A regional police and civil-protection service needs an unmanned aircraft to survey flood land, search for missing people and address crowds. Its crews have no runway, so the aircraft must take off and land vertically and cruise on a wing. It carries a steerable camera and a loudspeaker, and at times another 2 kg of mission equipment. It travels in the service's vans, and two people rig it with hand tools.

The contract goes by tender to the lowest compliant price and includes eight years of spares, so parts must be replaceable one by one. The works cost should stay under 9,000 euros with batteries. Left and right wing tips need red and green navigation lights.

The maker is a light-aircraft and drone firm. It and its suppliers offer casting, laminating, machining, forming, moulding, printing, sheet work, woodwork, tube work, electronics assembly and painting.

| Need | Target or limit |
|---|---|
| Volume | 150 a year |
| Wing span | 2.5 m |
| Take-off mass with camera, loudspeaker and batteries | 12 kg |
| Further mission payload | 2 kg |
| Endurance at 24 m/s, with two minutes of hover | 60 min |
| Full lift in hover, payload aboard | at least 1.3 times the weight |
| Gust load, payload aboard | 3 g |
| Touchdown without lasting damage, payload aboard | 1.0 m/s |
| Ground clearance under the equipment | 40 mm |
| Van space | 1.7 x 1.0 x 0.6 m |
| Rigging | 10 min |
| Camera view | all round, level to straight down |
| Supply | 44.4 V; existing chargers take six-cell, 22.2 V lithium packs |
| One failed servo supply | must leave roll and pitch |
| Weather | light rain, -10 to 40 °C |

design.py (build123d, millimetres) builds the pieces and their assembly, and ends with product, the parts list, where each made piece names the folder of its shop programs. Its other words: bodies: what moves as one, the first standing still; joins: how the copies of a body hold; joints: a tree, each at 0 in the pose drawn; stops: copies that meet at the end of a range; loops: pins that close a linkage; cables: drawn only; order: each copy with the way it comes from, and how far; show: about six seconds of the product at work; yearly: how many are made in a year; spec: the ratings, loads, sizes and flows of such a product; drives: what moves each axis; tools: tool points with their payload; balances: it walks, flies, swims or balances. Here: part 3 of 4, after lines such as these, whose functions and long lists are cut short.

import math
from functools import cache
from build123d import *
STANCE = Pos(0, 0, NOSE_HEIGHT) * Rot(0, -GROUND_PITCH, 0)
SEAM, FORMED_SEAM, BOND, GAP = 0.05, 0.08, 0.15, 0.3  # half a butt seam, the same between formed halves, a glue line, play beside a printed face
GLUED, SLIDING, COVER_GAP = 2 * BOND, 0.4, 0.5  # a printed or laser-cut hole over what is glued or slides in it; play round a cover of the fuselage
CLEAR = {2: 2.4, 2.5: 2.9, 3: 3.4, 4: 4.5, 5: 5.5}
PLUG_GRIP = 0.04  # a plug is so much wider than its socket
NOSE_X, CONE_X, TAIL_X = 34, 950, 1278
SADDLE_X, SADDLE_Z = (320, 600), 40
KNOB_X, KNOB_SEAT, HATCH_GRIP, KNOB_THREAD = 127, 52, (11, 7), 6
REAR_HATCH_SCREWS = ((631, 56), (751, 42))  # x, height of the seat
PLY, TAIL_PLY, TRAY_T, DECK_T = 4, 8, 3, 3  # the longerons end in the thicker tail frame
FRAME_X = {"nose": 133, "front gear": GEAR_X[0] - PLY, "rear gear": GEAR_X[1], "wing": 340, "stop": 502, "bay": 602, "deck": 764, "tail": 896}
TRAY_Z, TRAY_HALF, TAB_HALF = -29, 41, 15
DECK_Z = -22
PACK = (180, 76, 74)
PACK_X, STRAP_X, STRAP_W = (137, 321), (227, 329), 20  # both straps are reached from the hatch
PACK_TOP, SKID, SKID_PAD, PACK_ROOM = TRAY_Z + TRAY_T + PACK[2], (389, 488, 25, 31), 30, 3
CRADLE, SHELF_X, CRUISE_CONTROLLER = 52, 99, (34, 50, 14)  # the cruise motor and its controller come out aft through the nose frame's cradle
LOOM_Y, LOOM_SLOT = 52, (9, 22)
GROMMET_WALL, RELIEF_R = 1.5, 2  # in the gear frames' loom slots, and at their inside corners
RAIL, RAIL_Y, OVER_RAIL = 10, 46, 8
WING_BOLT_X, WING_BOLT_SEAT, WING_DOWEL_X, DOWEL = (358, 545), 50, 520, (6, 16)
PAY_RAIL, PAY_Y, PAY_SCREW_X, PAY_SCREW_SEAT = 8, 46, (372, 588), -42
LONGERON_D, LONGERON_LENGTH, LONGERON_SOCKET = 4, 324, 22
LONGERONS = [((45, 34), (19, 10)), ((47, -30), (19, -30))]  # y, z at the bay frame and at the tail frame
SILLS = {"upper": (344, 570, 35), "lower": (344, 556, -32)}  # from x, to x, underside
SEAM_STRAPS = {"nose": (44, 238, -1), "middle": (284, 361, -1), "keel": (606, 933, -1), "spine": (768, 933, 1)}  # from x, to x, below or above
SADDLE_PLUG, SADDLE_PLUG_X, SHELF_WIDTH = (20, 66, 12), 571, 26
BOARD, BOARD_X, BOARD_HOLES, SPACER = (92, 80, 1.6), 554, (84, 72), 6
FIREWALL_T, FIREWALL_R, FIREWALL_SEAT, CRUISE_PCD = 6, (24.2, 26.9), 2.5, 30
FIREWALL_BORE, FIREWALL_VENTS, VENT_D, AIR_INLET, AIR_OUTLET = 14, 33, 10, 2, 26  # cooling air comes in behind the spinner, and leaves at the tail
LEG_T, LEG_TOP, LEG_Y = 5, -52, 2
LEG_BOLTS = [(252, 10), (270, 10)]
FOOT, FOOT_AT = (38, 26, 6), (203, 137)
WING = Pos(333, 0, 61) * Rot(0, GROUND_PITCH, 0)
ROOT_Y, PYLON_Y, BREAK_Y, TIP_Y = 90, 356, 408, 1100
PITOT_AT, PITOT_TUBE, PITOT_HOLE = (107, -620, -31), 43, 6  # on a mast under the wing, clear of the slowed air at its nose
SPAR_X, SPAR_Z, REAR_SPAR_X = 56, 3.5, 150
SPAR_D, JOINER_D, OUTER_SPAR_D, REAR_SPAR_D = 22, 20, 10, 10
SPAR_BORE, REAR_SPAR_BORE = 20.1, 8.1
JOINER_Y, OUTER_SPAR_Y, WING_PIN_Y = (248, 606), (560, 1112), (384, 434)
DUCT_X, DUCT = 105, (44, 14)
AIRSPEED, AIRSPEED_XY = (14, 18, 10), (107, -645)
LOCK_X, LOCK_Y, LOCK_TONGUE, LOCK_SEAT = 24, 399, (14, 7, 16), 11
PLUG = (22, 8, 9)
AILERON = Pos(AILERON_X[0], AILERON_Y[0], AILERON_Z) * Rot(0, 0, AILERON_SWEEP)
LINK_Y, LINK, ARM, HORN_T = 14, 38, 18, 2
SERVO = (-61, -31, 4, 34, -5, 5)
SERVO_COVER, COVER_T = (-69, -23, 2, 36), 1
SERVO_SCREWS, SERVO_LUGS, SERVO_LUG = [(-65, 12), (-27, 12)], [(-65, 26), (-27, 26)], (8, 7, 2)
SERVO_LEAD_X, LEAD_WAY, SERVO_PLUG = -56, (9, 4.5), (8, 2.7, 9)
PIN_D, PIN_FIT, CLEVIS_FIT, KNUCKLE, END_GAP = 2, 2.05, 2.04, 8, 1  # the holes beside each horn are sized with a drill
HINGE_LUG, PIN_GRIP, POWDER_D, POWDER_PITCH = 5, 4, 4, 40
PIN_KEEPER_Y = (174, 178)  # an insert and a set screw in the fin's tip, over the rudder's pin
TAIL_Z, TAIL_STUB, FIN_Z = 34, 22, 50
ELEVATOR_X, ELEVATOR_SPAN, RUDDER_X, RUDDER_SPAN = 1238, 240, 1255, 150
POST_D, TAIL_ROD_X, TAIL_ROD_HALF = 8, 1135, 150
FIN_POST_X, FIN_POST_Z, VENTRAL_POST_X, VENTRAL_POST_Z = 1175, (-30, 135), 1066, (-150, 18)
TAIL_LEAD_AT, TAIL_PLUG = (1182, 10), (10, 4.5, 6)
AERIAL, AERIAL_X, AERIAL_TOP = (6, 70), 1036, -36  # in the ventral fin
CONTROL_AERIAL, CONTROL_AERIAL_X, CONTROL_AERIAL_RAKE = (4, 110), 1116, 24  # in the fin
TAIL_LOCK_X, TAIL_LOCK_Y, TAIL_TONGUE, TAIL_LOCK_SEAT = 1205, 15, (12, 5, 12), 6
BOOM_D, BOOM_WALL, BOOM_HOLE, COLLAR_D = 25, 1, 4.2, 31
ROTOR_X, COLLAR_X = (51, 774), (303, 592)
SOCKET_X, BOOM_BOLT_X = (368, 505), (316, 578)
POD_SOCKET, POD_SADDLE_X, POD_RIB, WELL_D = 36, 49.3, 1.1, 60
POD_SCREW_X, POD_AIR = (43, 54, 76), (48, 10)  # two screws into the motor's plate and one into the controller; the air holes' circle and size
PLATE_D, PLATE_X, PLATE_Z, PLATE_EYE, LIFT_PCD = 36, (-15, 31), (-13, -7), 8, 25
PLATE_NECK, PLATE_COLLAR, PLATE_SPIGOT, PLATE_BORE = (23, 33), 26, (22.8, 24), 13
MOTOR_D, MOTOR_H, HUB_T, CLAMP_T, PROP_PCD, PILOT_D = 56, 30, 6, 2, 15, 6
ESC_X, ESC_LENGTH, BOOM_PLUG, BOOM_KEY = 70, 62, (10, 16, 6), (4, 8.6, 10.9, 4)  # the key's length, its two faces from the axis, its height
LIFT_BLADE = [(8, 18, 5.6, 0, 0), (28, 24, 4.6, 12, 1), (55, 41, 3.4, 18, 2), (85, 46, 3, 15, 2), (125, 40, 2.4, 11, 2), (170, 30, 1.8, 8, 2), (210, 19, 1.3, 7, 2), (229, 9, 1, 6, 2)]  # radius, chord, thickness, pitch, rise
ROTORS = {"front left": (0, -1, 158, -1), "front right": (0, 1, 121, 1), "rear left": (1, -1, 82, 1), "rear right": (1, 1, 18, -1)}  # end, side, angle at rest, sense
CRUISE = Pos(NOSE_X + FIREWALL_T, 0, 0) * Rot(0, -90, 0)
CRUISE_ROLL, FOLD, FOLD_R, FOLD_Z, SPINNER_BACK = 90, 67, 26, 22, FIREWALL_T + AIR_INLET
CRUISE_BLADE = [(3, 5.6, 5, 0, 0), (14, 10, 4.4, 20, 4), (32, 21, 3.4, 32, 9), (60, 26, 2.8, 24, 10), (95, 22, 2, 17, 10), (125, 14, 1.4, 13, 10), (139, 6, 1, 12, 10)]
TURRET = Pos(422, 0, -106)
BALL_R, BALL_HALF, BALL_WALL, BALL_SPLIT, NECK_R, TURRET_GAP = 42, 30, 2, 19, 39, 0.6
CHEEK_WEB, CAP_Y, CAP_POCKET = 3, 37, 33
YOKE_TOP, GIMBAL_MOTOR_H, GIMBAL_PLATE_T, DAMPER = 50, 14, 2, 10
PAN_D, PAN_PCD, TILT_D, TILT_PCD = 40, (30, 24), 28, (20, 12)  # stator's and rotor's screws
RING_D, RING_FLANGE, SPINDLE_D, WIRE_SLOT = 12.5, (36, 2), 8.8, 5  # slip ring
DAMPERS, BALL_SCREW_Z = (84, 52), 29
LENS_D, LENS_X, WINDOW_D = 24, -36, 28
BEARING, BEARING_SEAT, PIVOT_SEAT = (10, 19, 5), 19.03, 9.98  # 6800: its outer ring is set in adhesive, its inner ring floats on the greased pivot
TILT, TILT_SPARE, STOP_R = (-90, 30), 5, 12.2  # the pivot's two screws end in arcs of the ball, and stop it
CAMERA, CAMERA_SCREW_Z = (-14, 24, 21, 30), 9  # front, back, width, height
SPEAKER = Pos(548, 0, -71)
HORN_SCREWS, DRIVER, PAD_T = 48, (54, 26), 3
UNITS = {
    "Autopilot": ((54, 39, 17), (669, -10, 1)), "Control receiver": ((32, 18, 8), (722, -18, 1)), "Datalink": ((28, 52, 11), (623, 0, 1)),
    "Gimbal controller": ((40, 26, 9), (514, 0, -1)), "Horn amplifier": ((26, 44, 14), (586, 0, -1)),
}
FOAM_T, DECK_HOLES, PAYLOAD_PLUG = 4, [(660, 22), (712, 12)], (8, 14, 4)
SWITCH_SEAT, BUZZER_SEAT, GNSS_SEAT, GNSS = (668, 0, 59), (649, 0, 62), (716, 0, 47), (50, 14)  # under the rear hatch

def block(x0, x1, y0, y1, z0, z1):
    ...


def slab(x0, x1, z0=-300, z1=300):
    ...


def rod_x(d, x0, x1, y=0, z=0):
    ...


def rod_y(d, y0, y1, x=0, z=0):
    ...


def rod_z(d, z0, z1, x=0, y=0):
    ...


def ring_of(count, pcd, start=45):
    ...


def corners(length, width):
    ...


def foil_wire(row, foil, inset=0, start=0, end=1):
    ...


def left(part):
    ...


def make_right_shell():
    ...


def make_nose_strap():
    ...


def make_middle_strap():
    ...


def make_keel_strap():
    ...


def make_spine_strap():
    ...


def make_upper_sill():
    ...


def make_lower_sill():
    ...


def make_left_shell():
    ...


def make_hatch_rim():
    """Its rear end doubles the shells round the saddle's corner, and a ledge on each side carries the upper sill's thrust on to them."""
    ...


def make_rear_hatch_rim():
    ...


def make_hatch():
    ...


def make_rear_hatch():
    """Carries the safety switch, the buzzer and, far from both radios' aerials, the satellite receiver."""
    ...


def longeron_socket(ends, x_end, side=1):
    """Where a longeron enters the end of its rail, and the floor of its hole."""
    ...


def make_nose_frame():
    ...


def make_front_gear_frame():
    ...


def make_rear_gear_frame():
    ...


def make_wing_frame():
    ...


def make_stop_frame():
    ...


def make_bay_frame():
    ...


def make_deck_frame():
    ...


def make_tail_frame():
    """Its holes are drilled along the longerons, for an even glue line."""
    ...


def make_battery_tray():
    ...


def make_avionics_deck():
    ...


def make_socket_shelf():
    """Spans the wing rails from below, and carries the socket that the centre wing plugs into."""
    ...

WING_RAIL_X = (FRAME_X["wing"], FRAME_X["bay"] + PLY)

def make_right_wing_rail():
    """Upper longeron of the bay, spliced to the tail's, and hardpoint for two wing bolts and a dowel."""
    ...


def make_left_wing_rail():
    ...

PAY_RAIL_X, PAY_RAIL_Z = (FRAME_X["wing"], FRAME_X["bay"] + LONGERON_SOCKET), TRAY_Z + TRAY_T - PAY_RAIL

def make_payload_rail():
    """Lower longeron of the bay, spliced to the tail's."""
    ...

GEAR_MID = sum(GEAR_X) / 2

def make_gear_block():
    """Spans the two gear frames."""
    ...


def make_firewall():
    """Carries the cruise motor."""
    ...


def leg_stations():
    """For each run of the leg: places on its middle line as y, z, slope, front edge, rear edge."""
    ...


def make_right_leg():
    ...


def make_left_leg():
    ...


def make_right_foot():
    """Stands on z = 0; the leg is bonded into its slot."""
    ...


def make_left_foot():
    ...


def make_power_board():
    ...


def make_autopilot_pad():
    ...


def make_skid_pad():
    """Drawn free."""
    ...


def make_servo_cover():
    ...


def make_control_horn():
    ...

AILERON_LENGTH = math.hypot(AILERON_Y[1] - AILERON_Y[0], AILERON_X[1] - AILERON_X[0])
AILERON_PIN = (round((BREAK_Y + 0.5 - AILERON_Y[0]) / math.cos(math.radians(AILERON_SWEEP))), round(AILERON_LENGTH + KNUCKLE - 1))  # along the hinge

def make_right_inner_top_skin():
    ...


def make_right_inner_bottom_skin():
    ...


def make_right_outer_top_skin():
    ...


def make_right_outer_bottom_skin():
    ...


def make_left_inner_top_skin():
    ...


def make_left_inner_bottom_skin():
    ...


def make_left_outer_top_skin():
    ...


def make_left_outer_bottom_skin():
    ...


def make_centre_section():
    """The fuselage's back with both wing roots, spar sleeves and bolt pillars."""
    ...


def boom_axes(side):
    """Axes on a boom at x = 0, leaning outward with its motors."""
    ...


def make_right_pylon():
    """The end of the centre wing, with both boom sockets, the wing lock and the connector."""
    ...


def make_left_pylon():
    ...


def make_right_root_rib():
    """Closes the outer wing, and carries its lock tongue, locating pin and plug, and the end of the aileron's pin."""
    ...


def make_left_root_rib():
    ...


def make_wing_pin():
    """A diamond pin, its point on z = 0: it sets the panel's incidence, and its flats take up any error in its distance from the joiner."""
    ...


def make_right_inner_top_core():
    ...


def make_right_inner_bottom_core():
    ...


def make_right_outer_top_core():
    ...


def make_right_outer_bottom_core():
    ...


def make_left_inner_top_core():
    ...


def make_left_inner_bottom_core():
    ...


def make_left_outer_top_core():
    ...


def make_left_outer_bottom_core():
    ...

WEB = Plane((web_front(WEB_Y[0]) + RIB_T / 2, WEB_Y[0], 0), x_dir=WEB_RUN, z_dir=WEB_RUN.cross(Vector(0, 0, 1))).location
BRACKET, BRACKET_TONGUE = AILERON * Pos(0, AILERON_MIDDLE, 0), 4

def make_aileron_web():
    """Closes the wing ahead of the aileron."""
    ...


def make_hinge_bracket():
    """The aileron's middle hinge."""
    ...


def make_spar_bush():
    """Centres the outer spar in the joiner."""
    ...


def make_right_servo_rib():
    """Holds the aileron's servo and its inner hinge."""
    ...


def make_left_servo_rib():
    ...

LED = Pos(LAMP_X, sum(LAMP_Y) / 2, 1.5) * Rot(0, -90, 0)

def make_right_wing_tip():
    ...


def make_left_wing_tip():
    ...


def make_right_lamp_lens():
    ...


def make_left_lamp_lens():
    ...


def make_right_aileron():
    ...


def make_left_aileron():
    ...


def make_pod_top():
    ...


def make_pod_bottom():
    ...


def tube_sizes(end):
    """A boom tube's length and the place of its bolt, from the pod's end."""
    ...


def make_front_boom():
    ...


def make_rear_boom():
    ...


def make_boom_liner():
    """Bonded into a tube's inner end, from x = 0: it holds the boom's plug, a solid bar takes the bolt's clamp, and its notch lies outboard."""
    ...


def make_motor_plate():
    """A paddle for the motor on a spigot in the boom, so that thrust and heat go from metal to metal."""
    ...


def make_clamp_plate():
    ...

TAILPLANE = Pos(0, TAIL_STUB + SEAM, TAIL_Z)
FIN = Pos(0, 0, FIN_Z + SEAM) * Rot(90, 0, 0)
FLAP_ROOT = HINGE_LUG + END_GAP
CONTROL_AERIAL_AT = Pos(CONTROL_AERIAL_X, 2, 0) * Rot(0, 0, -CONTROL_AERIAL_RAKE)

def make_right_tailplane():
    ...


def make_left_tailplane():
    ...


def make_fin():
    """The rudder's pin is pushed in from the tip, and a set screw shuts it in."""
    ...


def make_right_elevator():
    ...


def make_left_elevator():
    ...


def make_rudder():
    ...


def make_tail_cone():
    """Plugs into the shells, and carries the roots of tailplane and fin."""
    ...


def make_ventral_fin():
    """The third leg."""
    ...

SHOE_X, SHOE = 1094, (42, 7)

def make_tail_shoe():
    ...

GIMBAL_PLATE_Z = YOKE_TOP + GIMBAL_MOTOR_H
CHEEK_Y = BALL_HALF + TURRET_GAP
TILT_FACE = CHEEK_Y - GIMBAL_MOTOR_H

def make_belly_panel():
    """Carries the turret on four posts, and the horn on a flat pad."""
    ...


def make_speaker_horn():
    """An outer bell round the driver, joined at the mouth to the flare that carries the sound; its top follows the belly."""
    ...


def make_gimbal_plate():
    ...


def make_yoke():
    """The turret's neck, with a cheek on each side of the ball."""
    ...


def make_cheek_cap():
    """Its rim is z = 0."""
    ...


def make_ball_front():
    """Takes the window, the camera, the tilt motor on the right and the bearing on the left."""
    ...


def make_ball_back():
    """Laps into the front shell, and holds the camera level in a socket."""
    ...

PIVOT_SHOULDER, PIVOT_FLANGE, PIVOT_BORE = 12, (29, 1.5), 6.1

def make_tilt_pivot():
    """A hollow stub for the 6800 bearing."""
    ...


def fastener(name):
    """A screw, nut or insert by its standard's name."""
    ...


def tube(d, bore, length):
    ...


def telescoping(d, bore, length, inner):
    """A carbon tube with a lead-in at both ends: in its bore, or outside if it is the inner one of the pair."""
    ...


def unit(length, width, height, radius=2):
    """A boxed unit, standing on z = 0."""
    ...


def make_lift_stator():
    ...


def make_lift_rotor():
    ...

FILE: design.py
def blade(rows):
    """A twisted blade along x that turns anticlockwise about z."""
    return Solid.make_loft([Rot(0, 0, -90) * Pos(0, r, rise) * Rot(0, pitch, 0) * foil_wire((0, -0.42 * chord, chord, 0), (thick / chord, 0.01, 0.2)) for r, chord, thick, pitch, rise in rows])


@cache
def make_anticlockwise_propeller():
    with BuildPart() as propeller:
        add(rod_z(25, 0, HUB_T))
        with Locations((0, 0, HUB_T / 2)), PolarLocations(0, 2):
            add(blade(LIFT_BLADE))
        add([rod_z(PILOT_D + 0.1, -1, 7)] + [rod_z(3.2, -1, 7, x, y) for x, y in ring_of(2, PROP_PCD, 0)], mode=Mode.SUBTRACT)
    return propeller.part


def make_clockwise_propeller():
    return left(make_anticlockwise_propeller())


def make_lift_controller():
    """Its cooling rails are rounded to the tube's bore, and one is screwed against it."""
    with BuildPart() as controller:
        add(rod_x(PLATE_SPIGOT[0], 0, ESC_LENGTH) & block(0, ESC_LENGTH, -5, 5, -20, 20))
        add(rod_z(3, -20, -6, POD_SCREW_X[2] - ESC_X), mode=Mode.SUBTRACT)
    return controller.part


def payload_unit(name):
    """A boxed unit with a socket in its front face."""
    (length, width, height), _ = UNITS[name]
    long, wide, high = PAYLOAD_PLUG
    with BuildPart() as part:
        add(unit(length, width, height))
        add(block(-length, (long - length) / 2, (PLUG_GRIP - wide) / 2, (wide - PLUG_GRIP) / 2, 3, 3 + high), mode=Mode.SUBTRACT)
    return part.part


def make_cruise_stator():
    with BuildPart() as stator:
        add([rod_z(44, -7, 0), rod_z(16, -47, 0), rod_z(41, -44, -10)])
        add([rod_z(6, -50, 1)] + [rod_z(4, -7, 0, x, y) for x, y in ring_of(4, CRUISE_PCD)], mode=Mode.SUBTRACT)
        add([rod_z(VENT_D - 1, -7, 0, x, y) for x, y in ring_of(4, FIREWALL_VENTS, 0)], mode=Mode.SUBTRACT)
    return stator.part


def make_cruise_rotor():
    with BuildPart() as rotor:
        with BuildSketch(Plane.XZ):
            Polygon((0, 24), (3, 24), (3, SPINNER_BACK), (6, SPINNER_BACK), (6, 1), (2.98, 1), (2.98, -47), (21, -47), (21, -8), (24.5, -8), (24.5, -49), (20, -53), (0, -53), align=None)
        revolve(axis=Axis.Z)
        add([rod_z(9, -54, -46, x, y) for x, y in ring_of(6, 28)], mode=Mode.SUBTRACT)
    return rotor.part


def make_spinner():
    """Cone and yoke, screwed onto the shaft; the yoke's bridges stop the blades when they are open, and its ledges when they are folded."""
    back, tip = SPINNER_BACK, FIREWALL_T + NOSE_X
    with BuildPart() as spinner:
        with BuildSketch(Plane.XZ):
            with BuildLine():
                Polyline((0, tip), (0, back), (24.8, back))
                Spline((24.8, back), (20, 19), (12, 31), (4.5, 38.2), (0, tip), tangents=[(-0.4, 1), (-1, 0)])
            make_face()
        revolve(axis=Axis.Z)
        with BuildSketch(Plane.XZ):
            with Locations((0, FOLD_Z)):
                SlotCenterToCenter(2 * FOLD_R, 9)
        extrude(amount=6, both=True)
        for angle in (0, 180):
            with Locations(Rot(0, 0, angle)):
                add([block(FOLD_R - 5.5, 40, -3.1, 3.1, 10, 30), rod_y(3, -7, 7, FOLD_R, FOLD_Z)], mode=Mode.SUBTRACT)
                add(block(FOLD_R - 8, FOLD_R + 4, -6, 6, FOLD_Z + 4, FOLD_Z + 5.5))
                add(Pos(FOLD_R, 0, FOLD_Z) * Rot(0, FOLD, 0) * block(3, 6, -3.1, 3.1, -10, -3))
        add(rod_z(6, 0, 27), mode=Mode.SUBTRACT)
    return spinner.part


def make_cruise_blade():
    """Drawn open, with its pin along y."""
    with BuildPart() as part:
        add([rod_y(7.8, -3, 3), block(0, 6, -3, 3, -3, 4) - block(-1, 2, -4, 4, 3, 5)])
        add(blade(CRUISE_BLADE))
        add(rod_y(3.1, -4, 4), mode=Mode.SUBTRACT)
    return part.part


def make_servo_case():
    """Its output's axis is y."""
    with BuildPart() as case:
        add(Pos(LINK, 0, 0) * block(*SERVO))
        fillet(case.edges().filter_by(Axis.Y), 1)
        with BuildSketch():
            with Locations(*[(LINK + x, y) for x, y in SERVO_LUGS]):
                Rectangle(*SERVO_LUG[:2])
                Circle(1.1, mode=Mode.SUBTRACT)
        extrude(amount=SERVO_LUG[2] / 2, both=True)
        wide, high, long = SERVO_PLUG
        x, half = LINK + SERVO_LEAD_X, (wide - PLUG_GRIP) / 2
        add([rod_y(5.05, 0, SERVO[2] + 4), block(x - half, x + half, 0, SERVO_COVER[2] + long, -high / 2, high / 2)], mode=Mode.SUBTRACT)
    return case.part


def make_servo_arm():
    with BuildPart() as arm:
        with BuildSketch(Plane.XZ):
            Circle(4)
            SlotCenterPoint((0, -ARM / 2), (0, -ARM), 6)
            with Locations((0, -ARM)):
                Circle(CLEVIS_FIT / 2, mode=Mode.SUBTRACT)
        extrude(amount=HORN_T / 2, both=True)
        add(rod_y(5, 0, SERVO[2] + 4))
    return arm.part

def make_pushrod():
    """From the servo's pin to the horn's, along x."""
    with BuildPart() as pushrod:
        add(rod_x(2, 8, LINK - 8))
        for x, way in ((0, 1), (LINK, -1)):
            with BuildSketch(Plane.XZ):
                SlotCenterPoint((x + way * 6, 0), (x, 0), 4.6)
                with Locations((x, 0)):
                    Circle(PIN_D / 2, mode=Mode.SUBTRACT)
            extrude(amount=3, both=True)
            add(block(*sorted((x - way * 4, x + way * 12)), -1.15, 1.15, -3, 3), mode=Mode.SUBTRACT)
    return pushrod.part


def gimbal_motor(d, bore, pcd, thread, rotor):
    """Half of a flat motor: the stator stands on z = 0, the rotor ends at the motor's height."""
    h, hub = GIMBAL_MOTOR_H, bore + 3
    with BuildPart() as half:
        if rotor:
            add(rod_z(d, h / 2 + 0.3, h))
            add(rod_z(hub - 0.06, 2, h))
        else:
            add(rod_z(d, 0, h / 2))
            add(rod_z(hub, 2, h), mode=Mode.SUBTRACT)
        add([rod_z(bore, -1, h + 1)] + [rod_z(thread, *((h - 5, h) if rotor else (0, 5)), x, y) for x, y in ring_of(4, pcd[rotor])], mode=Mode.SUBTRACT)
    return half.part


def make_slip_ring():
    """Its flange lies on z = 0."""
    with BuildPart() as body:
        add([rod_z(RING_FLANGE[0], 0, RING_FLANGE[1]), rod_z(RING_D, -14, 0)])
        add([rod_z(6.05, -15, -4), *[rod_z(CLEAR[2.5], 0, 3, x, y) for x, y in ring_of(4, PAN_PCD[0])]], mode=Mode.SUBTRACT)
    return body.part


def make_slip_ring_spindle():
    with BuildPart() as spindle:
        add([rod_z(6, -15, -4), rod_z(SPINDLE_D, -20.7, -14.3) & slab(-WIRE_SLOT / 2, WIRE_SLOT / 2)])
    return spindle.part


def make_camera():
    front, back, wide, high = CAMERA
    with BuildPart() as camera:
        add([rod_x(LENS_D, LENS_X, front), block(front, back, -wide / 2, wide / 2, -high / 2, high / 2)])
        add([rod_x(2, back - 4, back, 0, side * CAMERA_SCREW_Z) for side in (-1, 1)], mode=Mode.SUBTRACT)
    return camera.part


def make_damper():
    with BuildPart() as damper:
        add([rod_z(9, 0, DAMPER), rod_z(3, -5, 0)])
        add(rod_z(3, DAMPER - 4.5, DAMPER), mode=Mode.SUBTRACT)
    return damper.part


def band(width, height, wide):
    """A strap across x round something that stands on a tray at z = 0."""
    with BuildPart() as strap:
        with BuildSketch(Plane.YZ):
            with Locations((0, (height - TRAY_T) / 2)):
                RectangleRounded(width + 2.4, height + TRAY_T + 2.4, 1.2)
                Rectangle(width, height + TRAY_T, mode=Mode.SUBTRACT)
        extrude(amount=wide / 2, both=True)
    return strap.part


def make_loom_grommet():
    """Keeps the supply leads off the edge of a gear frame, whose front face is z = 0."""
    width, length = LOOM_SLOT
    with BuildPart() as grommet:
        for z, height, wall in ((-GROMMET_WALL, GROMMET_WALL, 2 * GROMMET_WALL), (0, PLY, GROMMET_WALL), (PLY, GROMMET_WALL, 2 * GROMMET_WALL)):
            with BuildSketch(Plane.XY.offset(z)):
                SlotOverall(length + 2 * wall, width + 2 * wall, rotation=90)
                SlotOverall(length, width, rotation=90, mode=Mode.SUBTRACT)
            extrude(amount=height)
    return grommet.part


def make_pull_loop():
    """Webbing that lies flat on z = 0 until a finger opens it."""
    with BuildPart() as loop:
        with BuildSketch(Plane.YZ):
            with Locations((0, 1.6)):
                RectangleRounded(50, 3.2, 1.2)
                RectangleRounded(48, 1.2, 0.4, mode=Mode.SUBTRACT)
        extrude(amount=STRAP_W / 2, both=True)
    return loop.part


def make_hatch_knob():
    """A captive wing screw: only the end of its shank has a thread."""
    with BuildPart() as knob:
        add([rod_z(4, -HATCH_GRIP[0] - KNOB_THREAD, -HATCH_GRIP[0]), rod_z(3, -HATCH_GRIP[0], 0), rod_z(8.4, 0, 6)])
        with BuildSketch(Plane.XZ):
            Polygon((-7, 5.5), (9, 6.5), (9, 8), (1, 10.5), (-7, 11), align=None)
        extrude(amount=1.5, both=True)
    return knob.part


def make_pitot():
    with BuildPart() as pitot:
        add([rod_x(4, -PITOT_TUBE, 0), rod_z(PITOT_HOLE - GLUED, -2.5, 2 - PITOT_AT[2])])
        add(rod_x(1.5, -PITOT_TUBE - 1, 12 - PITOT_TUBE), mode=Mode.SUBTRACT)
    return pitot.part


def make_led():
    with BuildPart() as led:
        add([rod_z(5.8, 0, 1), rod_z(5, 0, 8.6)])
        fillet(led.edges().sort_by(Axis.Z)[-1], 2.4)
    return led.part


def make_safety_switch():
    with BuildPart() as switch:
        add([block(-7, 7, -7, 7, -6, 0), rod_z(9, 0, 7)])
    return switch.part


# ---------------------------------------------------------------- places, in body axes

def other(place):
    """The same place on the left side."""
    (x, y, z), (a, b, c) = place.position, place.orientation
    return Location((x, -y, z), (-a, b, -c))


def both(place):
    return [place, other(place)]


def on(place, x=0, y=0, z=0):
    return (place * Pos(x, y, z)).position


def along(a, b):
    """z from a toward b."""
    return Plane(a, z_dir=Vector(b) - Vector(a)).location


def frame_place(name):
    return Plane.YZ.offset(FRAME_X[name]).location


FLIP, TO_Y, FROM_Y = Rot(180, 0, 0), Rot(-90, 0, 0), Rot(90, 0, 0)  # z turned down, to +y, to -y
SIDES = {"right": 1, "left": -1}
PODS = [boom_axes(side) * Pos(ROTOR_X[end], 0, 0) * Rot(0, 0, 180 * end) for end, side, _, _ in ROTORS.values()]
MOTORS = [pod * Pos(0, 0, PLATE_Z[1]) for pod in PODS]
SPINS = [motor * Rot(0, 0, angle - 180 * end) for motor, (end, _, angle, _) in zip(MOTORS, ROTORS.values())]
LINERS = [pod * Pos(POD_SOCKET + tube_sizes(end)[0], 0, 0) * Rot(0, 0, 180) * Rot(90 - 90 * side * (2 * end - 1), 0, 0) for pod, (end, side, _, _) in zip(PODS, ROTORS.values())]
HUBS = [spin * Pos(0, 0, MOTOR_H) for spin in SPINS]
BOOM_BOLTS = [boom_axes(side) * Pos(BOOM_BOLT_X[end], 0, 0) * (TO_Y if side > 0 else FROM_Y) for end, side, _, _ in ROTORS.values()]
SPINNER = CRUISE * Rot(0, 0, CRUISE_ROLL)
FOLDS = [SPINNER * Rot(0, 0, angle) * Pos(FOLD_R, 0, FOLD_Z) for angle in (0, 180)]
ELEVATOR, RUDDER = TAILPLANE * Pos(ELEVATOR_X, FLAP_ROOT, 0), FIN * Pos(RUDDER_X, FLAP_ROOT, 0)
PIN_KEEPER = FIN * Pos(RUDDER_X, PIN_KEEPER_Y[1], 0) * TO_Y
# Each surface: its hinge, the way that it runs along y, its length, its travel
SURFACES = {
    "right aileron": (WING * AILERON, 1, AILERON_LENGTH, 20), "left aileron": (other(WING * AILERON), -1, AILERON_LENGTH, 20),
    "right elevator": (ELEVATOR, 1, ELEVATOR_SPAN - FLAP_ROOT, 25), "left elevator": (other(ELEVATOR), -1, ELEVATOR_SPAN - FLAP_ROOT, 25),
    "rudder": (RUDDER, 1, RUDDER_SPAN - FLAP_ROOT, 25),
}
LINKS = [(hinge * Pos(0, way * LINK_Y, 0), way) for hinge, way, _, _ in SURFACES.values()]
ELEVATOR_PIN, RUDDER_PIN = (-FLAP_ROOT - PIN_GRIP, ELEVATOR_SPAN - FLAP_ROOT + KNUCKLE - 1), (-FLAP_ROOT, PIN_KEEPER_Y[0] - FLAP_ROOT - GAP)
PAN_MOTOR, TILT_MOTOR = TURRET * Pos(0, 0, GIMBAL_PLATE_Z) * FLIP, TURRET * Pos(0, CHEEK_Y, 0) * FROM_Y
SLIP_RING = TURRET * Pos(0, 0, GIMBAL_PLATE_Z + GIMBAL_PLATE_T)
DAMPER_SEATS = [TURRET * Pos(x, y, GIMBAL_PLATE_Z - DAMPER) for x, y in corners(*DAMPERS)]
HORN_SEATS = [SPEAKER * Pos(x, y) for x, y in corners(HORN_SCREWS, HORN_SCREWS)]
BOARD_SEATS = [Pos(BOARD_X + x, y, TRAY_Z + TRAY_T) for x, y in corners(*BOARD_HOLES)]
BOARD_Z = TRAY_Z + TRAY_T + SPACER
DECK_TOP = DECK_Z + DECK_T
UNIT_AT = {name: Pos(x, y, DECK_TOP + FOAM_T * (name == "Autopilot")) if way > 0 else Pos(x, y, TRAY_Z) * FLIP for name, (_, (x, y, way)) in UNITS.items()}
LONGERON_ENDS = [longeron_socket(ends, rail[1], side)[::-1] for ends, rail in zip(LONGERONS, (WING_RAIL_X, PAY_RAIL_X)) for side in (1, -1)]
PAYLOAD_PLUGS = [UNIT_AT[name] * Pos(-UNITS[name][0][0] / 2, 0, 3) for name in ("Gimbal controller", "Horn amplifier")]
FOOT_WAY = along(*[((x0 + x1) / 2, y, z) for y, z, _, x0, x1 in leg_stations()[-1]])
PACK_PLUG, FUSE = (50, 26, 13), (12, 44, 14)
PACK_PLUGS = [Pos(x, 0, PACK_TOP) for x in (190, 287)]  # on flying leads, in the middle of the hatch's opening
PULL_LOOPS = [Pos(249, 0, PACK_TOP), Pos(PACK_X[1], 0, 20) * Rot(0, -90, 0)]
FUSE_AT = Pos(FRAME_X["stop"] + PLY + FUSE[0] / 2, 0, 24)
CRUISE_CONTROLLER_AT = Pos(SHELF_X + CRUISE_CONTROLLER[0] / 2, 0, TRAY_Z + TRAY_T)
SADDLE_SOCKET_AT = Pos(SADDLE_PLUG_X, 0, SADDLE_Z - RAIL)
PIVOT_AT = TURRET * Pos(0, -CHEEK_Y - CHEEK_WEB, 0) * TO_Y


def spanwise(place, ys):
    """For something that runs from one y to the other: its place on the right side and on the left."""
    return [place * Pos(0, ys[0], 0) * TO_Y, other(place) * Pos(0, -ys[1], 0) * TO_Y]


def hinge_pin(ys):
    return tube(PIN_D, 0, ys[1] - ys[0])


def spar_places(x, ys):
    return spanwise(WING * Pos(x, 0, SPAR_Z), ys)


def copies(part, places):
    return [STANCE * place * part for place in places]


# Machine screws that have no lock nut carry a nylon locking patch, and the spinner is set with thread lock
FASTENERS = {
    "Board screw": "ISO7380 M3x16", "Board nut": "ISO10511 M3", "Leg screw": "ISO7380 M5x12", "Cruise motor screw": "ISO7380 M4x10",
    "Knob insert": "INSERT M4x6", "Keeper insert": "INSERT M4x4", "Rear hatch insert": "INSERT M3x5", "Rear hatch screw": "ISO7380 M3x12", "Wing bolt": "ISO4762 M5x20",
    "Lock insert": "INSERT M4x6", "Lock screw": "ISO7380 M4x10", "Tail insert": "INSERT M3x4", "Tail screw": "ISO7380 M3x8", "Fin insert": "INSERT M3x4", "Pin keeper": "ISO4026 M3x4",
    "Boom bolt": "ISO7380 M4x35", "Boom nut": "ISO10511 M4", "Pod screw": "ISO7380 M3x5", "Motor screw": "ISO7380 M3x10", "Propeller screw": "ISO7380 M3x12",
    "Lug screw": "TAPPING 2.2x6.5", "Servo screw": "TAPPING 2.2x6.5", "Pivot screw": "TAPPING 2.2x6.5", "Camera screw": "ISO4762 M2x6", "Belly screw": "ISO4762 M3x16",
    "Damper insert": "INSERT M3x5", "Damper screw": "ISO7380 M3x5", "Horn insert": "INSERT M3x5", "Horn screw": "ISO7380 M3x8",
    "Pan stator screw": "ISO7380 M2.5x8", "Pan rotor screw": "ISO7380 M2.5x6", "Tilt stator screw": "ISO4762 M2x6", "Tilt rotor screw": "ISO4762 M2x6", "Ball screw": "TAPPING 2.2x9.5",
}


def fixings(name, places):
    return copies(fastener(FASTENERS[name]), places)


if __name__ == "__main__":
    assembly = Compound(children=[
        STANCE * make_right_shell(),  # Right shell-1
        STANCE * make_left_shell(),  # Left shell-1
        STANCE * make_nose_strap(),  # Nose strap-1
        STANCE * make_middle_strap(),  # Middle strap-1
        STANCE * make_keel_strap(),  # Keel strap-1
        STANCE * make_spine_strap(),  # Spine strap-1
        STANCE * make_hatch(),  # Hatch-1
        STANCE * make_hatch_rim(),  # Hatch rim-1
        STANCE * Pos(KNOB_X, 0, KNOB_SEAT + HATCH_GRIP[0]) * make_hatch_knob(),  # Hatch knob-1
        *fixings("Knob insert", [Pos(KNOB_X, 0, KNOB_SEAT)]),  # Knob insert
        *fixings("Keeper insert", [Pos(KNOB_X, 0, KNOB_SEAT + HATCH_GRIP[0])]),  # Keeper insert
        STANCE * make_rear_hatch(),  # Rear hatch-1
        STANCE * make_rear_hatch_rim(),  # Rear hatch rim-1
        *fixings("Rear hatch insert", [Pos(x, 0, z) for x, z in REAR_HATCH_SCREWS]),  # Rear hatch insert
        *fixings("Rear hatch screw", [Pos(x, 0, z + HATCH_GRIP[1]) for x, z in REAR_HATCH_SCREWS]),  # Rear hatch screw
        STANCE * frame_place("nose") * make_nose_frame(),  # Nose frame-1
        STANCE * frame_place("front gear") * make_front_gear_frame(),  # Front gear frame-1
        STANCE * frame_place("rear gear") * make_rear_gear_frame(),  # Rear gear frame-1
        *copies(make_loom_grommet(), [frame_place(name) * Pos(side * LOOM_Y, 0) for name in ("front gear", "rear gear") for side in (1, -1)]),  # Loom grommet
        STANCE * frame_place("wing") * make_wing_frame(),  # Wing frame-1
        STANCE * frame_place("stop") * make_stop_frame(),  # Stop frame-1
        STANCE * frame_place("bay") * make_bay_frame(),  # Bay frame-1
        STANCE * frame_place("deck") * make_deck_frame(),  # Deck frame-1
        STANCE * frame_place("tail") * make_tail_frame(),  # Tail frame-1
        *copies(tube(LONGERON_D, 0, LONGERON_LENGTH), [along(a, b) for a, b in LONGERON_ENDS]),  # Longeron
        STANCE * Pos(0, 0, TRAY_Z) * make_battery_tray(),  # Battery tray-1
        STANCE * Pos(0, 0, DECK_Z) * make_avionics_deck(),  # Avionics deck-1
        STANCE * Pos(0, RAIL_Y, SADDLE_Z) * make_right_wing_rail(),  # Right wing rail-1
        STANCE * Pos(0, -RAIL_Y, SADDLE_Z) * make_left_wing_rail(),  # Left wing rail-1
        *copies(make_payload_rail(), [Pos(0, side * PAY_Y, PAY_RAIL_Z + PAY_RAIL / 2) * Rot(90 - 90 * side, 0, 0) for side in (1, -1)]),  # Payload rail
        *copies(make_upper_sill(), [Pos(0, 0, SILLS["upper"][2]), Pos(0, 0, SILLS["upper"][2] + TRAY_T) * FLIP]),  # Upper sill
        *copies(make_lower_sill(), [Pos(0, 0, SILLS["lower"][2]), Pos(0, 0, SILLS["lower"][2] + TRAY_T) * FLIP]),  # Lower sill
        STANCE * SADDLE_SOCKET_AT * make_socket_shelf(),  # Socket shelf-1
        STANCE * SADDLE_SOCKET_AT * unit(*SADDLE_PLUG, 1),  # Saddle socket-1
        STANCE * Pos(GEAR_MID, 0, LEG_TOP) * make_gear_block(),  # Gear block-1
        STANCE * make_right_leg(),  # Right leg-1
        STANCE * make_left_leg(),  # Left leg-1
        *fixings("Leg screw", [Pos(x, side * y, LEG_TOP - LEG_T) * FLIP for side in (1, -1) for x, y in LEG_BOLTS]),  # Leg screw
        Pos(FOOT_AT) * make_right_foot(),  # Right foot-1
        other(Pos(FOOT_AT)) * make_left_foot(),  # Left foot-1
        *copies(unit(*PACK, 3), [Pos(x + PACK[0] / 2, 0, TRAY_Z + TRAY_T) for x in PACK_X]),  # Battery pack
        *copies(band(*PACK[1:], STRAP_W), [Pos(x, 0, TRAY_Z + TRAY_T) for x in STRAP_X]),  # Battery strap
        *copies(make_pull_loop(), PULL_LOOPS),  # Pull loop
        *copies(unit(*PACK_PLUG, 1), PACK_PLUGS),  # Main plug
        STANCE * FUSE_AT * unit(*FUSE, 1),  # Main fuse-1
        STANCE * Pos(BOARD_X, 0, BOARD_Z) * make_power_board(),  # Power board-1
        *copies(tube(6, 3.2, SPACER), BOARD_SEATS),  # Board spacer
        *fixings("Board screw", [seat * Pos(0, 0, SPACER + BOARD[2]) for seat in BOARD_SEATS]),  # Board screw
        *fixings("Board nut", [seat * Pos(0, 0, -TRAY_T) * FLIP for seat in BOARD_SEATS]),  # Board nut
        STANCE * UNIT_AT["Autopilot"] * Pos(0, 0, -FOAM_T) * make_autopilot_pad(),  # Autopilot pad-1
        STANCE * UNIT_AT["Autopilot"] * unit(*UNITS["Autopilot"][0]),  # Autopilot-1
        STANCE * UNIT_AT["Control receiver"] * unit(*UNITS["Control receiver"][0]),  # Control receiver-1
        STANCE * UNIT_AT["Datalink"] * unit(*UNITS["Datalink"][0]),  # Datalink-1
        STANCE * UNIT_AT["Gimbal controller"] * payload_unit("Gimbal controller"),  # Gimbal controller-1
        STANCE * UNIT_AT["Horn amplifier"] * payload_unit("Horn amplifier"),  # Horn amplifier-1
        *copies(unit(*PAYLOAD_PLUG, 0.3), PAYLOAD_PLUGS),  # Payload plug
        STANCE * Pos(GNSS_SEAT) * Pos(0, 0, -GNSS[1]) * tube(GNSS[0], 0, GNSS[1]),  # Satellite receiver-1
        STANCE * Pos(SWITCH_SEAT) * make_safety_switch(),  # Safety switch-1
        STANCE * Pos(BUZZER_SEAT) * FLIP * tube(14, 0, 8),  # Buzzer-1
        STANCE * Pos(AERIAL_X, 0, AERIAL_TOP) * FLIP * tube(AERIAL[0], 0, AERIAL[1]),  # Aerial-1
        STANCE * FIN * CONTROL_AERIAL_AT * TO_Y * tube(CONTROL_AERIAL[0], 0, CONTROL_AERIAL[1]),  # Control aerial-1
        STANCE * Pos(NOSE_X, 0, 0) * Rot(0, 90, 0) * make_firewall(),  # Firewall-1
        STANCE * CRUISE * make_cruise_stator(),  # Cruise stator-1
        STANCE * SPINNER * make_cruise_rotor(),  # Cruise rotor-1
        *fixings("Cruise motor screw", [CRUISE * Pos(x, y, FIREWALL_T - FIREWALL_SEAT) for x, y in ring_of(4, CRUISE_PCD)]),  # Cruise motor screw
        STANCE * CRUISE_CONTROLLER_AT * unit(*CRUISE_CONTROLLER),  # Cruise controller-1
        STANCE * CRUISE_CONTROLLER_AT * Pos(-5, 0, 0) * band(CRADLE, CRUISE_CONTROLLER[2], 12),  # Controller strap-1
        STANCE * SPINNER * make_spinner(),  # Spinner-1
        *copies(make_cruise_blade(), [fold * Rot(0, FOLD, 0) for fold in FOLDS]),  # Cruise blade
        *copies(tube(3, 0, 12), [fold * Pos(0, -6, 0) * TO_Y for fold in FOLDS]),  # Blade pin
        STANCE * make_centre_section(),  # Centre section-1
        *copies(make_skid_pad(), both(Pos(SKID[1] - SKID_PAD / 2, sum(SKID[2:]) / 2, PACK_TOP + PACK_ROOM))),  # Skid pad
        STANCE * SADDLE_SOCKET_AT * Pos(0, 0, SADDLE_PLUG[2]) * unit(*SADDLE_PLUG, 1),  # Saddle plug-1
        *fixings("Wing bolt", [Pos(x, side * RAIL_Y, WING_BOLT_SEAT) for side in (1, -1) for x in WING_BOLT_X]),  # Wing bolt
        *copies(tube(DOWEL[0], 0, DOWEL[1]), both(Pos(WING_DOWEL_X, RAIL_Y, SADDLE_Z - RAIL + 1))),  # Wing dowel
        STANCE * WING * Pos(SPAR_X, -BREAK_Y, SPAR_Z) * TO_Y * telescoping(SPAR_D, SPAR_BORE, 2 * BREAK_Y, False),  # Main spar-1
        STANCE * WING * Pos(REAR_SPAR_X, -BREAK_Y, SPAR_Z) * TO_Y * telescoping(REAR_SPAR_D, REAR_SPAR_BORE, 2 * BREAK_Y, False),  # Rear spar-1
        STANCE * WING * make_right_inner_top_skin(),  # Right inner top skin-1
        STANCE * WING * make_right_inner_bottom_skin(),  # Right inner bottom skin-1
        STANCE * WING * make_left_inner_top_skin(),  # Left inner top skin-1
        STANCE * WING * make_left_inner_bottom_skin(),  # Left inner bottom skin-1
        STANCE * WING * make_right_outer_top_skin(),  # Right outer top skin-1
        STANCE * WING * make_right_outer_bottom_skin(),  # Right outer bottom skin-1
        STANCE * WING * make_left_outer_top_skin(),  # Left outer top skin-1
        STANCE * WING * make_left_outer_bottom_skin(),  # Left outer bottom skin-1
        STANCE * WING * make_right_inner_top_core(),  # Right inner top core-1
        STANCE * WING * make_right_inner_bottom_core(),  # Right inner bottom core-1
        STANCE * WING * make_left_inner_top_core(),  # Left inner top core-1
        STANCE * WING * make_left_inner_bottom_core(),  # Left inner bottom core-1
        STANCE * WING * make_right_outer_top_core(),  # Right outer top core-1
        STANCE * WING * make_right_outer_bottom_core(),  # Right outer bottom core-1
        STANCE * WING * make_left_outer_top_core(),  # Left outer top core-1
        STANCE * WING * make_left_outer_bottom_core(),  # Left outer bottom core-1
        *copies(make_aileron_web(), [WING * WEB, other(WING * WEB) * FLIP]),  # Aileron web
        *copies(make_hinge_bracket(), both(WING * BRACKET)),  # Hinge bracket
        STANCE * WING * make_right_pylon(),  # Right pylon-1
        STANCE * WING * make_left_pylon(),  # Left pylon-1
        STANCE * WING * make_right_root_rib(),  # Right root rib-1
        STANCE * WING * make_left_root_rib(),  # Left root rib-1
        STANCE * WING * make_right_servo_rib(),  # Right servo rib-1
        STANCE * WING * make_left_servo_rib(),  # Left servo rib-1
        STANCE * WING * make_right_wing_tip(),  # Right wing tip-1
        STANCE * WING * make_left_wing_tip(),  # Left wing tip-1
        STANCE * WING * make_right_lamp_lens(),  # Right lamp lens-1
        STANCE * WING * make_left_lamp_lens(),  # Left lamp lens-1
        STANCE * WING * LED * make_led(),  # Green lamp-1
        STANCE * other(WING * LED) * make_led(),  # Red lamp-1
        *copies(telescoping(JOINER_D, JOINER_D - 2, JOINER_Y[1] - JOINER_Y[0], True), spar_places(SPAR_X, JOINER_Y)),  # Wing joiner
        *copies(tube(OUTER_SPAR_D, OUTER_SPAR_D - 2, OUTER_SPAR_Y[1] - OUTER_SPAR_Y[0]), spar_places(SPAR_X, OUTER_SPAR_Y)),  # Outer spar
        *copies(make_spar_bush(), spar_places(SPAR_X, (OUTER_SPAR_Y[0], JOINER_Y[1]))),  # Spar bush
        *copies(make_wing_pin(), [WING * Pos(REAR_SPAR_X, side * WING_PIN_Y[0], SPAR_Z) * turn for side, turn in ((1, TO_Y), (-1, FROM_Y))]),  # Wing pin
        *copies(unit(PLUG[0], PLUG[2], PLUG[1], 0.5), spar_places(DUCT_X, (BREAK_Y - PLUG[1], BREAK_Y))),  # Wing socket
        *copies(unit(PLUG[0], PLUG[2], PLUG[1], 0.5), spar_places(DUCT_X, (BREAK_Y, BREAK_Y + PLUG[1]))),  # Wing plug
        *fixings("Lock insert", both(WING * Pos(LOCK_X, LOCK_Y, SPAR_Z + LOCK_TONGUE[1] / 2))),  # Lock insert
        *fixings("Lock screw", both(WING * Pos(LOCK_X, LOCK_Y, LOCK_SEAT))),  # Lock screw
        STANCE * WING * Pos(PITOT_AT) * make_pitot(),  # Pitot probe-1
        STANCE * WING * Pos(AIRSPEED_XY) * unit(*AIRSPEED, 1),  # Airspeed sensor-1
        STANCE * WING * make_right_aileron(),  # Right aileron-1
        STANCE * WING * make_left_aileron(),  # Left aileron-1
        *copies(make_front_boom(), [pod * Pos(POD_SOCKET, 0, 0) for pod in PODS[:2]]),  # Front boom
        *copies(make_rear_boom(), [pod * Pos(POD_SOCKET, 0, 0) for pod in PODS[2:]]),  # Rear boom
        *copies(make_boom_liner(), LINERS),  # Boom liner
        *copies(unit(*BOOM_PLUG, 0.5), [liner * Pos(BOOM_PLUG[0] / 2, 0, -BOOM_PLUG[2] / 2) for liner in LINERS]),  # Boom plug
        *copies(unit(*BOOM_PLUG, 0.5), [liner * Pos(-BOOM_PLUG[0] / 2, 0, -BOOM_PLUG[2] / 2) for liner in LINERS]),  # Boom socket
        *fixings("Boom bolt", [bolt * Pos(0, 0, COLLAR_D / 2 - 1) for bolt in BOOM_BOLTS]),  # Boom bolt
        *fixings("Boom nut", [bolt * FLIP * Pos(0, 0, COLLAR_D / 2 - 1) for bolt in BOOM_BOLTS]),  # Boom nut
        *copies(make_pod_top(), PODS),  # Pod top
        *copies(make_pod_bottom(), PODS),  # Pod bottom
        *fixings("Pod screw", [pod * Pos(x, 0, -BOOM_D / 2) * FLIP for pod in PODS for x in POD_SCREW_X]),  # Pod screw
        *copies(make_lift_controller(), [pod * Pos(ESC_X, 0, 0) for pod in PODS]),  # Lift controller
        *copies(make_motor_plate(), PODS),  # Motor plate
        *copies(make_lift_stator(), MOTORS),  # Lift stator
        *copies(make_lift_rotor(), SPINS),  # Lift rotor
        *fixings("Motor screw", [pod * Pos(x, y, PLATE_Z[0]) * FLIP for pod in PODS for x, y in ring_of(4, LIFT_PCD)]),  # Motor screw
        *copies(make_clockwise_propeller(), [hub for hub, rotor in zip(HUBS, ROTORS.values()) if rotor[3] < 0]),  # Clockwise propeller
        *copies(make_anticlockwise_propeller(), [hub for hub, rotor in zip(HUBS, ROTORS.values()) if rotor[3] > 0]),  # Anticlockwise propeller
        *copies(make_clamp_plate(), [hub * Pos(0, 0, HUB_T) for hub in HUBS]),  # Clamp plate
        *fixings("Propeller screw", [hub * Pos(x, y, HUB_T + CLAMP_T) for hub in HUBS for x, y in ring_of(2, PROP_PCD, 0)]),  # Propeller screw
        STANCE * make_tail_cone(),  # Tail cone-1
        STANCE * Pos(TAIL_ROD_X, -TAIL_ROD_HALF, TAIL_Z) * TO_Y * tube(POST_D, POST_D - 2, 2 * TAIL_ROD_HALF),  # Tail rod-1
        STANCE * Pos(FIN_POST_X, 0, FIN_POST_Z[0]) * tube(POST_D, POST_D - 2, FIN_POST_Z[1] - FIN_POST_Z[0]),  # Fin post-1
        STANCE * Pos(VENTRAL_POST_X, 0, VENTRAL_POST_Z[0]) * tube(POST_D, POST_D - 2, VENTRAL_POST_Z[1] - VENTRAL_POST_Z[0]),  # Ventral post-1
        STANCE * TAILPLANE * make_right_tailplane(),  # Right tailplane-1
        STANCE * other(TAILPLANE) * make_left_tailplane(),  # Left tailplane-1
        *fixings("Tail insert", both(Pos(TAIL_LOCK_X, TAIL_LOCK_Y, TAIL_Z + TAIL_TONGUE[1] / 2))),  # Tail insert
        *fixings("Tail screw", both(Pos(TAIL_LOCK_X, TAIL_LOCK_Y, TAIL_Z + TAIL_LOCK_SEAT))),  # Tail screw
        *copies(unit(*TAIL_PLUG, 0.5), spanwise(Pos(TAIL_LEAD_AT[0], 0, TAIL_Z), (TAIL_STUB - TAIL_PLUG[2], TAIL_STUB))),  # Tail socket
        *copies(unit(*TAIL_PLUG, 0.5), spanwise(TAILPLANE * Pos(TAIL_LEAD_AT[0], 0, 0), (0, TAIL_PLUG[2]))),  # Tail plug

        STANCE * TAILPLANE * make_right_elevator(),  # Right elevator-1
        STANCE * other(TAILPLANE) * make_left_elevator(),  # Left elevator-1
        STANCE * FIN * make_fin(),  # Fin-1
        STANCE * FIN * make_rudder(),  # Rudder-1
        STANCE * make_ventral_fin(),  # Ventral fin-1
        Pos(SHOE_X, 0, 0) * make_tail_shoe(),  # Tail shoe-1
        *copies(hinge_pin(AILERON_PIN), spanwise(WING * AILERON, AILERON_PIN)),  # Aileron pin
        *copies(hinge_pin(ELEVATOR_PIN), spanwise(ELEVATOR, ELEVATOR_PIN)),  # Elevator pin
        STANCE * spanwise(RUDDER, RUDDER_PIN)[0] * hinge_pin(RUDDER_PIN),  # Rudder pin-1
        *fixings("Fin insert", [PIN_KEEPER]),  # Fin insert
        *fixings("Pin keeper", [PIN_KEEPER]),  # Pin keeper
        *copies(make_control_horn(), [link for link, _ in LINKS]),  # Control horn
        *copies(make_servo_case(), [link * Pos(-LINK, 0, 0) * Rot(90 - 90 * way, 0, 0) for link, way in LINKS]),  # Servo case
        *copies(make_servo_arm(), [link * Pos(-LINK, 0, 0) * Rot(0, 0, 90 - 90 * way) for link, way in LINKS]),  # Servo arm
        *copies(unit(*SERVO_PLUG, 0.3), [link * Pos(SERVO_LEAD_X, way * SERVO_COVER[2], 0) * Rot(-90 * way, 0, 0) for link, way in LINKS]),  # Servo plug
        *fixings("Lug screw", [link * Pos(x, way * y, -SERVO_LUG[2] / 2) * FLIP for link, way in LINKS for x, y in SERVO_LUGS]),  # Lug screw
        *copies(make_servo_cover(), [link * Pos(0, 0, SERVO[4] - COVER_T / 2) * Rot(90 - 90 * way, 0, 0) for link, way in LINKS]),  # Servo cover
        *fixings("Servo screw", [link * Pos(x, way * y, SERVO[4] - COVER_T) * FLIP for link, way in LINKS for x, y in SERVO_SCREWS]),  # Servo screw
        *copies(make_pushrod(), [link * Pos(-LINK, 0, -ARM) for link, _ in LINKS]),  # Pushrod
        *copies(tube(PIN_D, 0, 6), [link * Pos(x, -3, -ARM) * TO_Y for link, _ in LINKS for x in (-LINK, 0)]),  # Clevis pin
        STANCE * make_belly_panel(),  # Belly panel-1
        *fixings("Belly screw", [Pos(x, side * PAY_Y, PAY_SCREW_SEAT) * FLIP for side in (1, -1) for x in PAY_SCREW_X]),  # Belly screw
        STANCE * SPEAKER * make_speaker_horn(),  # Speaker horn-1
        STANCE * SPEAKER * Pos(0, 0, -DRIVER[1] - 1) * tube(DRIVER[0], 0, DRIVER[1]),  # Horn driver-1
        *fixings("Horn insert", HORN_SEATS),  # Horn insert
        *fixings("Horn screw", [seat * Pos(0, 0, PAD_T) for seat in HORN_SEATS]),  # Horn screw
        *fixings("Damper insert", DAMPER_SEATS),  # Damper insert
        *copies(make_damper(), DAMPER_SEATS),  # Damper
        *fixings("Damper screw", [seat * Pos(0, 0, DAMPER + GIMBAL_PLATE_T) for seat in DAMPER_SEATS]),  # Damper screw
        STANCE * TURRET * Pos(0, 0, GIMBAL_PLATE_Z) * make_gimbal_plate(),  # Gimbal plate-1
        STANCE * PAN_MOTOR * gimbal_motor(PAN_D, RING_D + 0.5, PAN_PCD, 2.5, False),  # Pan stator-1
        STANCE * PAN_MOTOR * gimbal_motor(PAN_D, RING_D + 0.5, PAN_PCD, 2.5, True),  # Pan rotor-1
        *fixings("Pan stator screw", [SLIP_RING * Pos(x, y, RING_FLANGE[1]) for x, y in ring_of(4, PAN_PCD[0])]),  # Pan stator screw
        *fixings("Pan rotor screw", [TURRET * Pos(x, y, YOKE_TOP - 3) * FLIP for x, y in ring_of(4, PAN_PCD[1])]),  # Pan rotor screw
        STANCE * SLIP_RING * make_slip_ring(),  # Slip ring-1
        STANCE * SLIP_RING * make_slip_ring_spindle(),  # Slip ring spindle-1
        STANCE * TURRET * make_yoke(),  # Yoke-1
        *copies(make_cheek_cap(), both(TURRET * Pos(0, CAP_Y, 0) * TO_Y)),  # Cheek cap
        STANCE * TILT_MOTOR * gimbal_motor(TILT_D, 4, TILT_PCD, 2, False),  # Tilt stator-1
        STANCE * TILT_MOTOR * gimbal_motor(TILT_D, 4, TILT_PCD, 2, True),  # Tilt rotor-1
        *fixings("Tilt stator screw", [TURRET * Pos(x, CHEEK_Y + CHEEK_WEB, z) * TO_Y for x, z in ring_of(4, TILT_PCD[0])]),  # Tilt stator screw
        *fixings("Tilt rotor screw", [TURRET * Pos(x, TILT_FACE - 2, z) * FROM_Y for x, z in ring_of(4, TILT_PCD[1])]),  # Tilt rotor screw
        STANCE * PIVOT_AT * make_tilt_pivot(),  # Tilt pivot-1
        *fixings("Pivot screw", [PIVOT_AT * Pos(x, 0, -PIVOT_FLANGE[1]) * FLIP for x in (-STOP_R, STOP_R)]),  # Pivot screw
        STANCE * PIVOT_AT * Pos(0, 0, -PIVOT_FLANGE[1]) * tube(6, 4.5, 10),  # Cable bush-1
        STANCE * TURRET * Pos(0, -BALL_HALF, 0) * TO_Y * tube(12.9, BEARING[0], BEARING[2]),  # Bearing inner ring-1
        STANCE * TURRET * Pos(0, -BALL_HALF, 0) * TO_Y * tube(BEARING[1], 13, BEARING[2]),  # Bearing outer ring-1
        STANCE * TURRET * make_ball_front(),  # Ball front-1
        STANCE * TURRET * make_ball_back(),  # Ball back-1
        *fixings("Ball screw", [TURRET * Pos(BALL_SPLIT + 3, 0, side * BALL_SCREW_Z) * Rot(0, 90, 0) for side in (1, -1)]),  # Ball screw
        STANCE * TURRET * make_camera(),  # Camera-1
        *fixings("Camera screw", [TURRET * Pos(CAMERA[1] + 3, 0, side * CAMERA_SCREW_Z) * Rot(0, 90, 0) for side in (1, -1)]),  # Camera screw
        STANCE * TURRET * Pos(LENS_X - 1, 0, 0) * Rot(0, -90, 0) * tube(WINDOW_D, 0, 2),  # Camera window-1
    ])


# ---------------------------------------------------------------- product

def spot(point):
    """A point in body axes, as it stands on the floor."""
    return [round(v, 3) for v in (STANCE * Pos(point)).position]


def way(place, x=0, y=0, z=0):
    return [round(v, 5) for v in (on(STANCE * place, x, y, z) - on(STANCE * place)).normalized()]


def some(name, first, last=None):
    return [f"{name}-{n}" for n in range(first, (last or first) + 1)]


def share(name, k, count):
    """The copies that belong to the k-th of several equal groups."""
    return some(name, k * count + 1, (k + 1) * count)


def put(names, direction=None, travel=40, **more):
    return {"put": [names] if isinstance(names, str) else names, **({"from": direction, "travel": travel} if direction else {}), **more}


def group(name, steps, direction, travel):
    return [{"group": name, "steps": steps}, put("@" + name, direction, travel)]


def made(material, finish, *names, **more):
    return {name: {"folder": name.lower().replace(" ", "_"), "material": material, "finish": finish, **more} for name in names}


def bought(name, finish, material, grams, **more):
    return {"bought": name, "finish": finish, "material": material, "grams": round(grams, 1), **more}


def spring_wire(ys):
    length = ys[1] - ys[0]
    return bought(f"straight spring wire {PIN_D} x {length:g}, ends rounded", "stainless steel", "stainless steel", math.pi / 4 * PIN_D ** 2 * length * 7.9e-3)


def carbon(d, bore, length, ground=False):
    name = f"carbon tube {d} x {bore} x {length:.0f}" if bore else f"carbon rod {d} x {length:.0f}"
    return bought("ground telescoping " * ground + name, "black plastic", "carbon fibre", math.pi / 4 * (d * d - bore * bore) * length * 1.55e-3)


def tapped(d, places, z0, z1, male=False):
    return [{"male": male, "d": d, "pitch": {2: 0.4, 2.5: 0.45, 3: 0.5, 4: 0.7, 5: 0.8, 6: 1}[d], "from": [x, y, z0], "to": [x, y, z1]} for x, y in places]


def handed(*names):
    return [f"{side} {name}" for name in names for side in ("Right", "Left")]


WHITE, BLACK, BODY = "white paint", "black paint", Location()
AFT, FORE, RIGHT, LEFT, UP, DOWN = (way(BODY, *v) for v in ((1, 0, 0), (-1, 0, 0), (0, 1, 0), (0, -1, 0), (0, 0, 1), (0, 0, -1)))
WING_UP, WING_DOWN = way(WING, z=1), way(WING, z=-1)
FRAMES = [name.capitalize() + " frame" for name in FRAME_X]
GEAR_FRAMES, PLY_FRAMES = [name for name in FRAMES if "gear" in name], [name for name in FRAMES if "gear" not in name]
STRAPS = [name.capitalize() + " strap" for name in SEAM_STRAPS]
LIFT_MOTOR, CRUISE_MOTOR = "brushless motor 5012 180 rpm/V for 12 cells, 1400 W for 60 s, open base", "brushless motor 4125 210 rpm/V for 12 cells, 1100 W"
WING_SERVO, FOLDING = "wing servo 30 x 10 x 30 with two lugs and a socket, 7.4 V, 0.75 N m, 1.4 A at stall, magnetic encoder", "folding propeller 13 x 10 with 50 mm spinner"
PAN_UNIT, TILT_UNIT = "hollow gimbal motor 3506 12 V with encoder", "gimbal motor 2206 12 V with encoder"
RING_UNIT, PUSHROD = "capsule slip ring 12.5 mm, 12 ways, 2 A", "adjustable M2 pushrod with two clevises and their pins"

pieces = {
    **made("PC", WHITE, *handed("shell", "inner top skin", "inner bottom skin", "outer top skin", "outer bottom skin")),
    **made("PA12", WHITE, "Hatch", "Rear hatch", "Centre section", "Belly panel", "Tail cone", "Fin", "Rudder", "Ventral fin",
           *handed("pylon", "root rib", "wing tip", "aileron", "tailplane", "elevator")),
    **made("PA12", "#dcdcda paint", "Yoke", "Cheek cap", "Ball front", "Ball back"),
    **made("PA12", "white plastic", "Hatch rim", "Rear hatch rim", "Spar bush", "Boom liner", *STRAPS, *handed("servo rib")),
    **made("PA12", BLACK, *handed("foot")),
    **made("PA12", "#9c1c30 paint", "Speaker horn"),
    **made("PETG", "#f03030 plastic", "Left lamp lens"),
    **made("PETG", "#7fd0b0 plastic", "Right lamp lens"),
    **made("plywood", "plywood", *PLY_FRAMES, "Aileron web", "Battery tray", "Avionics deck", "Upper sill", "Lower sill", "Socket shelf"),
    **made("foam", "white foam", *handed("inner top core", "inner bottom core", "outer top core", "outer bottom core")),
    **made("phenolic laminate", "#4a4036 plastic", "Control horn", "Hinge bracket"),
    **made("PC", "white plastic", "Pod top", "Pod bottom"),
    **made("ABS", "white plastic", "Servo cover"),
    **made("aluminium 6061-T6", "aluminium", "Firewall", "Gear block", *GEAR_FRAMES, *handed("wing rail"), "Payload rail", "Motor plate", "Gimbal plate", "Tilt pivot", "Wing pin"),
    **made("aluminium 6061-T6", WHITE, "Front boom", "Rear boom"),
    **made("aluminium 6061-T6", "black anodised aluminium", "Clamp plate"),
    **made("aluminium 7075-T6", BLACK, *handed("leg")),
    **made("rubber", "black rubber", "Tail shoe"),
    **made("foam", "grey foam", "Autopilot pad", "Skid pad"),
    **made("FR4", "green", "Power board"),
    **{name: {"bought": standard, "finish": "brass" if "INSERT" in standard else "stainless steel"} for name, standard in FASTENERS.items()},
    "Main spar": carbon(SPAR_D, SPAR_BORE, 2 * BREAK_Y, True),
    "Rear spar": carbon(REAR_SPAR_D, REAR_SPAR_BORE, 2 * BREAK_Y, True),
    "Wing joiner": carbon(JOINER_D, JOINER_D - 2, JOINER_Y[1] - JOINER_Y[0], True),
    "Outer spar": carbon(OUTER_SPAR_D, OUTER_SPAR_D - 2, OUTER_SPAR_Y[1] - OUTER_SPAR_Y[0]),
    "Aileron pin": spring_wire(AILERON_PIN),
    "Elevator pin": spring_wire(ELEVATOR_PIN),
    "Rudder pin": spring_wire(RUDDER_PIN),
    "Longeron": carbon(LONGERON_D, 0, LONGERON_LENGTH),
    "Tail rod": carbon(POST_D, POST_D - 2, 2 * TAIL_ROD_HALF),
    "Fin post": carbon(POST_D, POST_D - 2, FIN_POST_Z[1] - FIN_POST_Z[0]),
    "Ventral post": carbon(POST_D, POST_D - 2, VENTRAL_POST_Z[1] - VENTRAL_POST_Z[0]),
    "Lift stator": bought(LIFT_MOTOR, "copper", "steel", 135, threads=tapped(3, ring_of(4, LIFT_PCD), 0, 5.5)),
    "Lift rotor": bought(LIFT_MOTOR, BLACK, "aluminium", 85, threads=tapped(3, ring_of(2, PROP_PCD, 0), MOTOR_H, MOTOR_H - 6)),
    "Clockwise propeller": bought("carbon propeller 18 x 6.1 clockwise", "#3c3f42 plastic", "carbon fibre", 34),
    "Anticlockwise propeller": bought("carbon propeller 18 x 6.1 anticlockwise", "#3c3f42 plastic", "carbon fibre", 34),
    "Lift controller": bought("speed controller 60 V 40 A with current limit and motor sockets, for 25 mm tube", BLACK, "aluminium", 32, threads=tapped(3, [(POD_SCREW_X[2] - ESC_X, 0)], -PLATE_SPIGOT[0] / 2, -6)),
    "Cruise stator": bought(CRUISE_MOTOR, "copper", "steel", 210, threads=tapped(4, ring_of(4, CRUISE_PCD), 0, -7)),
    "Cruise rotor": bought(CRUISE_MOTOR, BLACK, "steel", 130, threads=tapped(6, [(0, 0)], 24, SPINNER_BACK, True)),
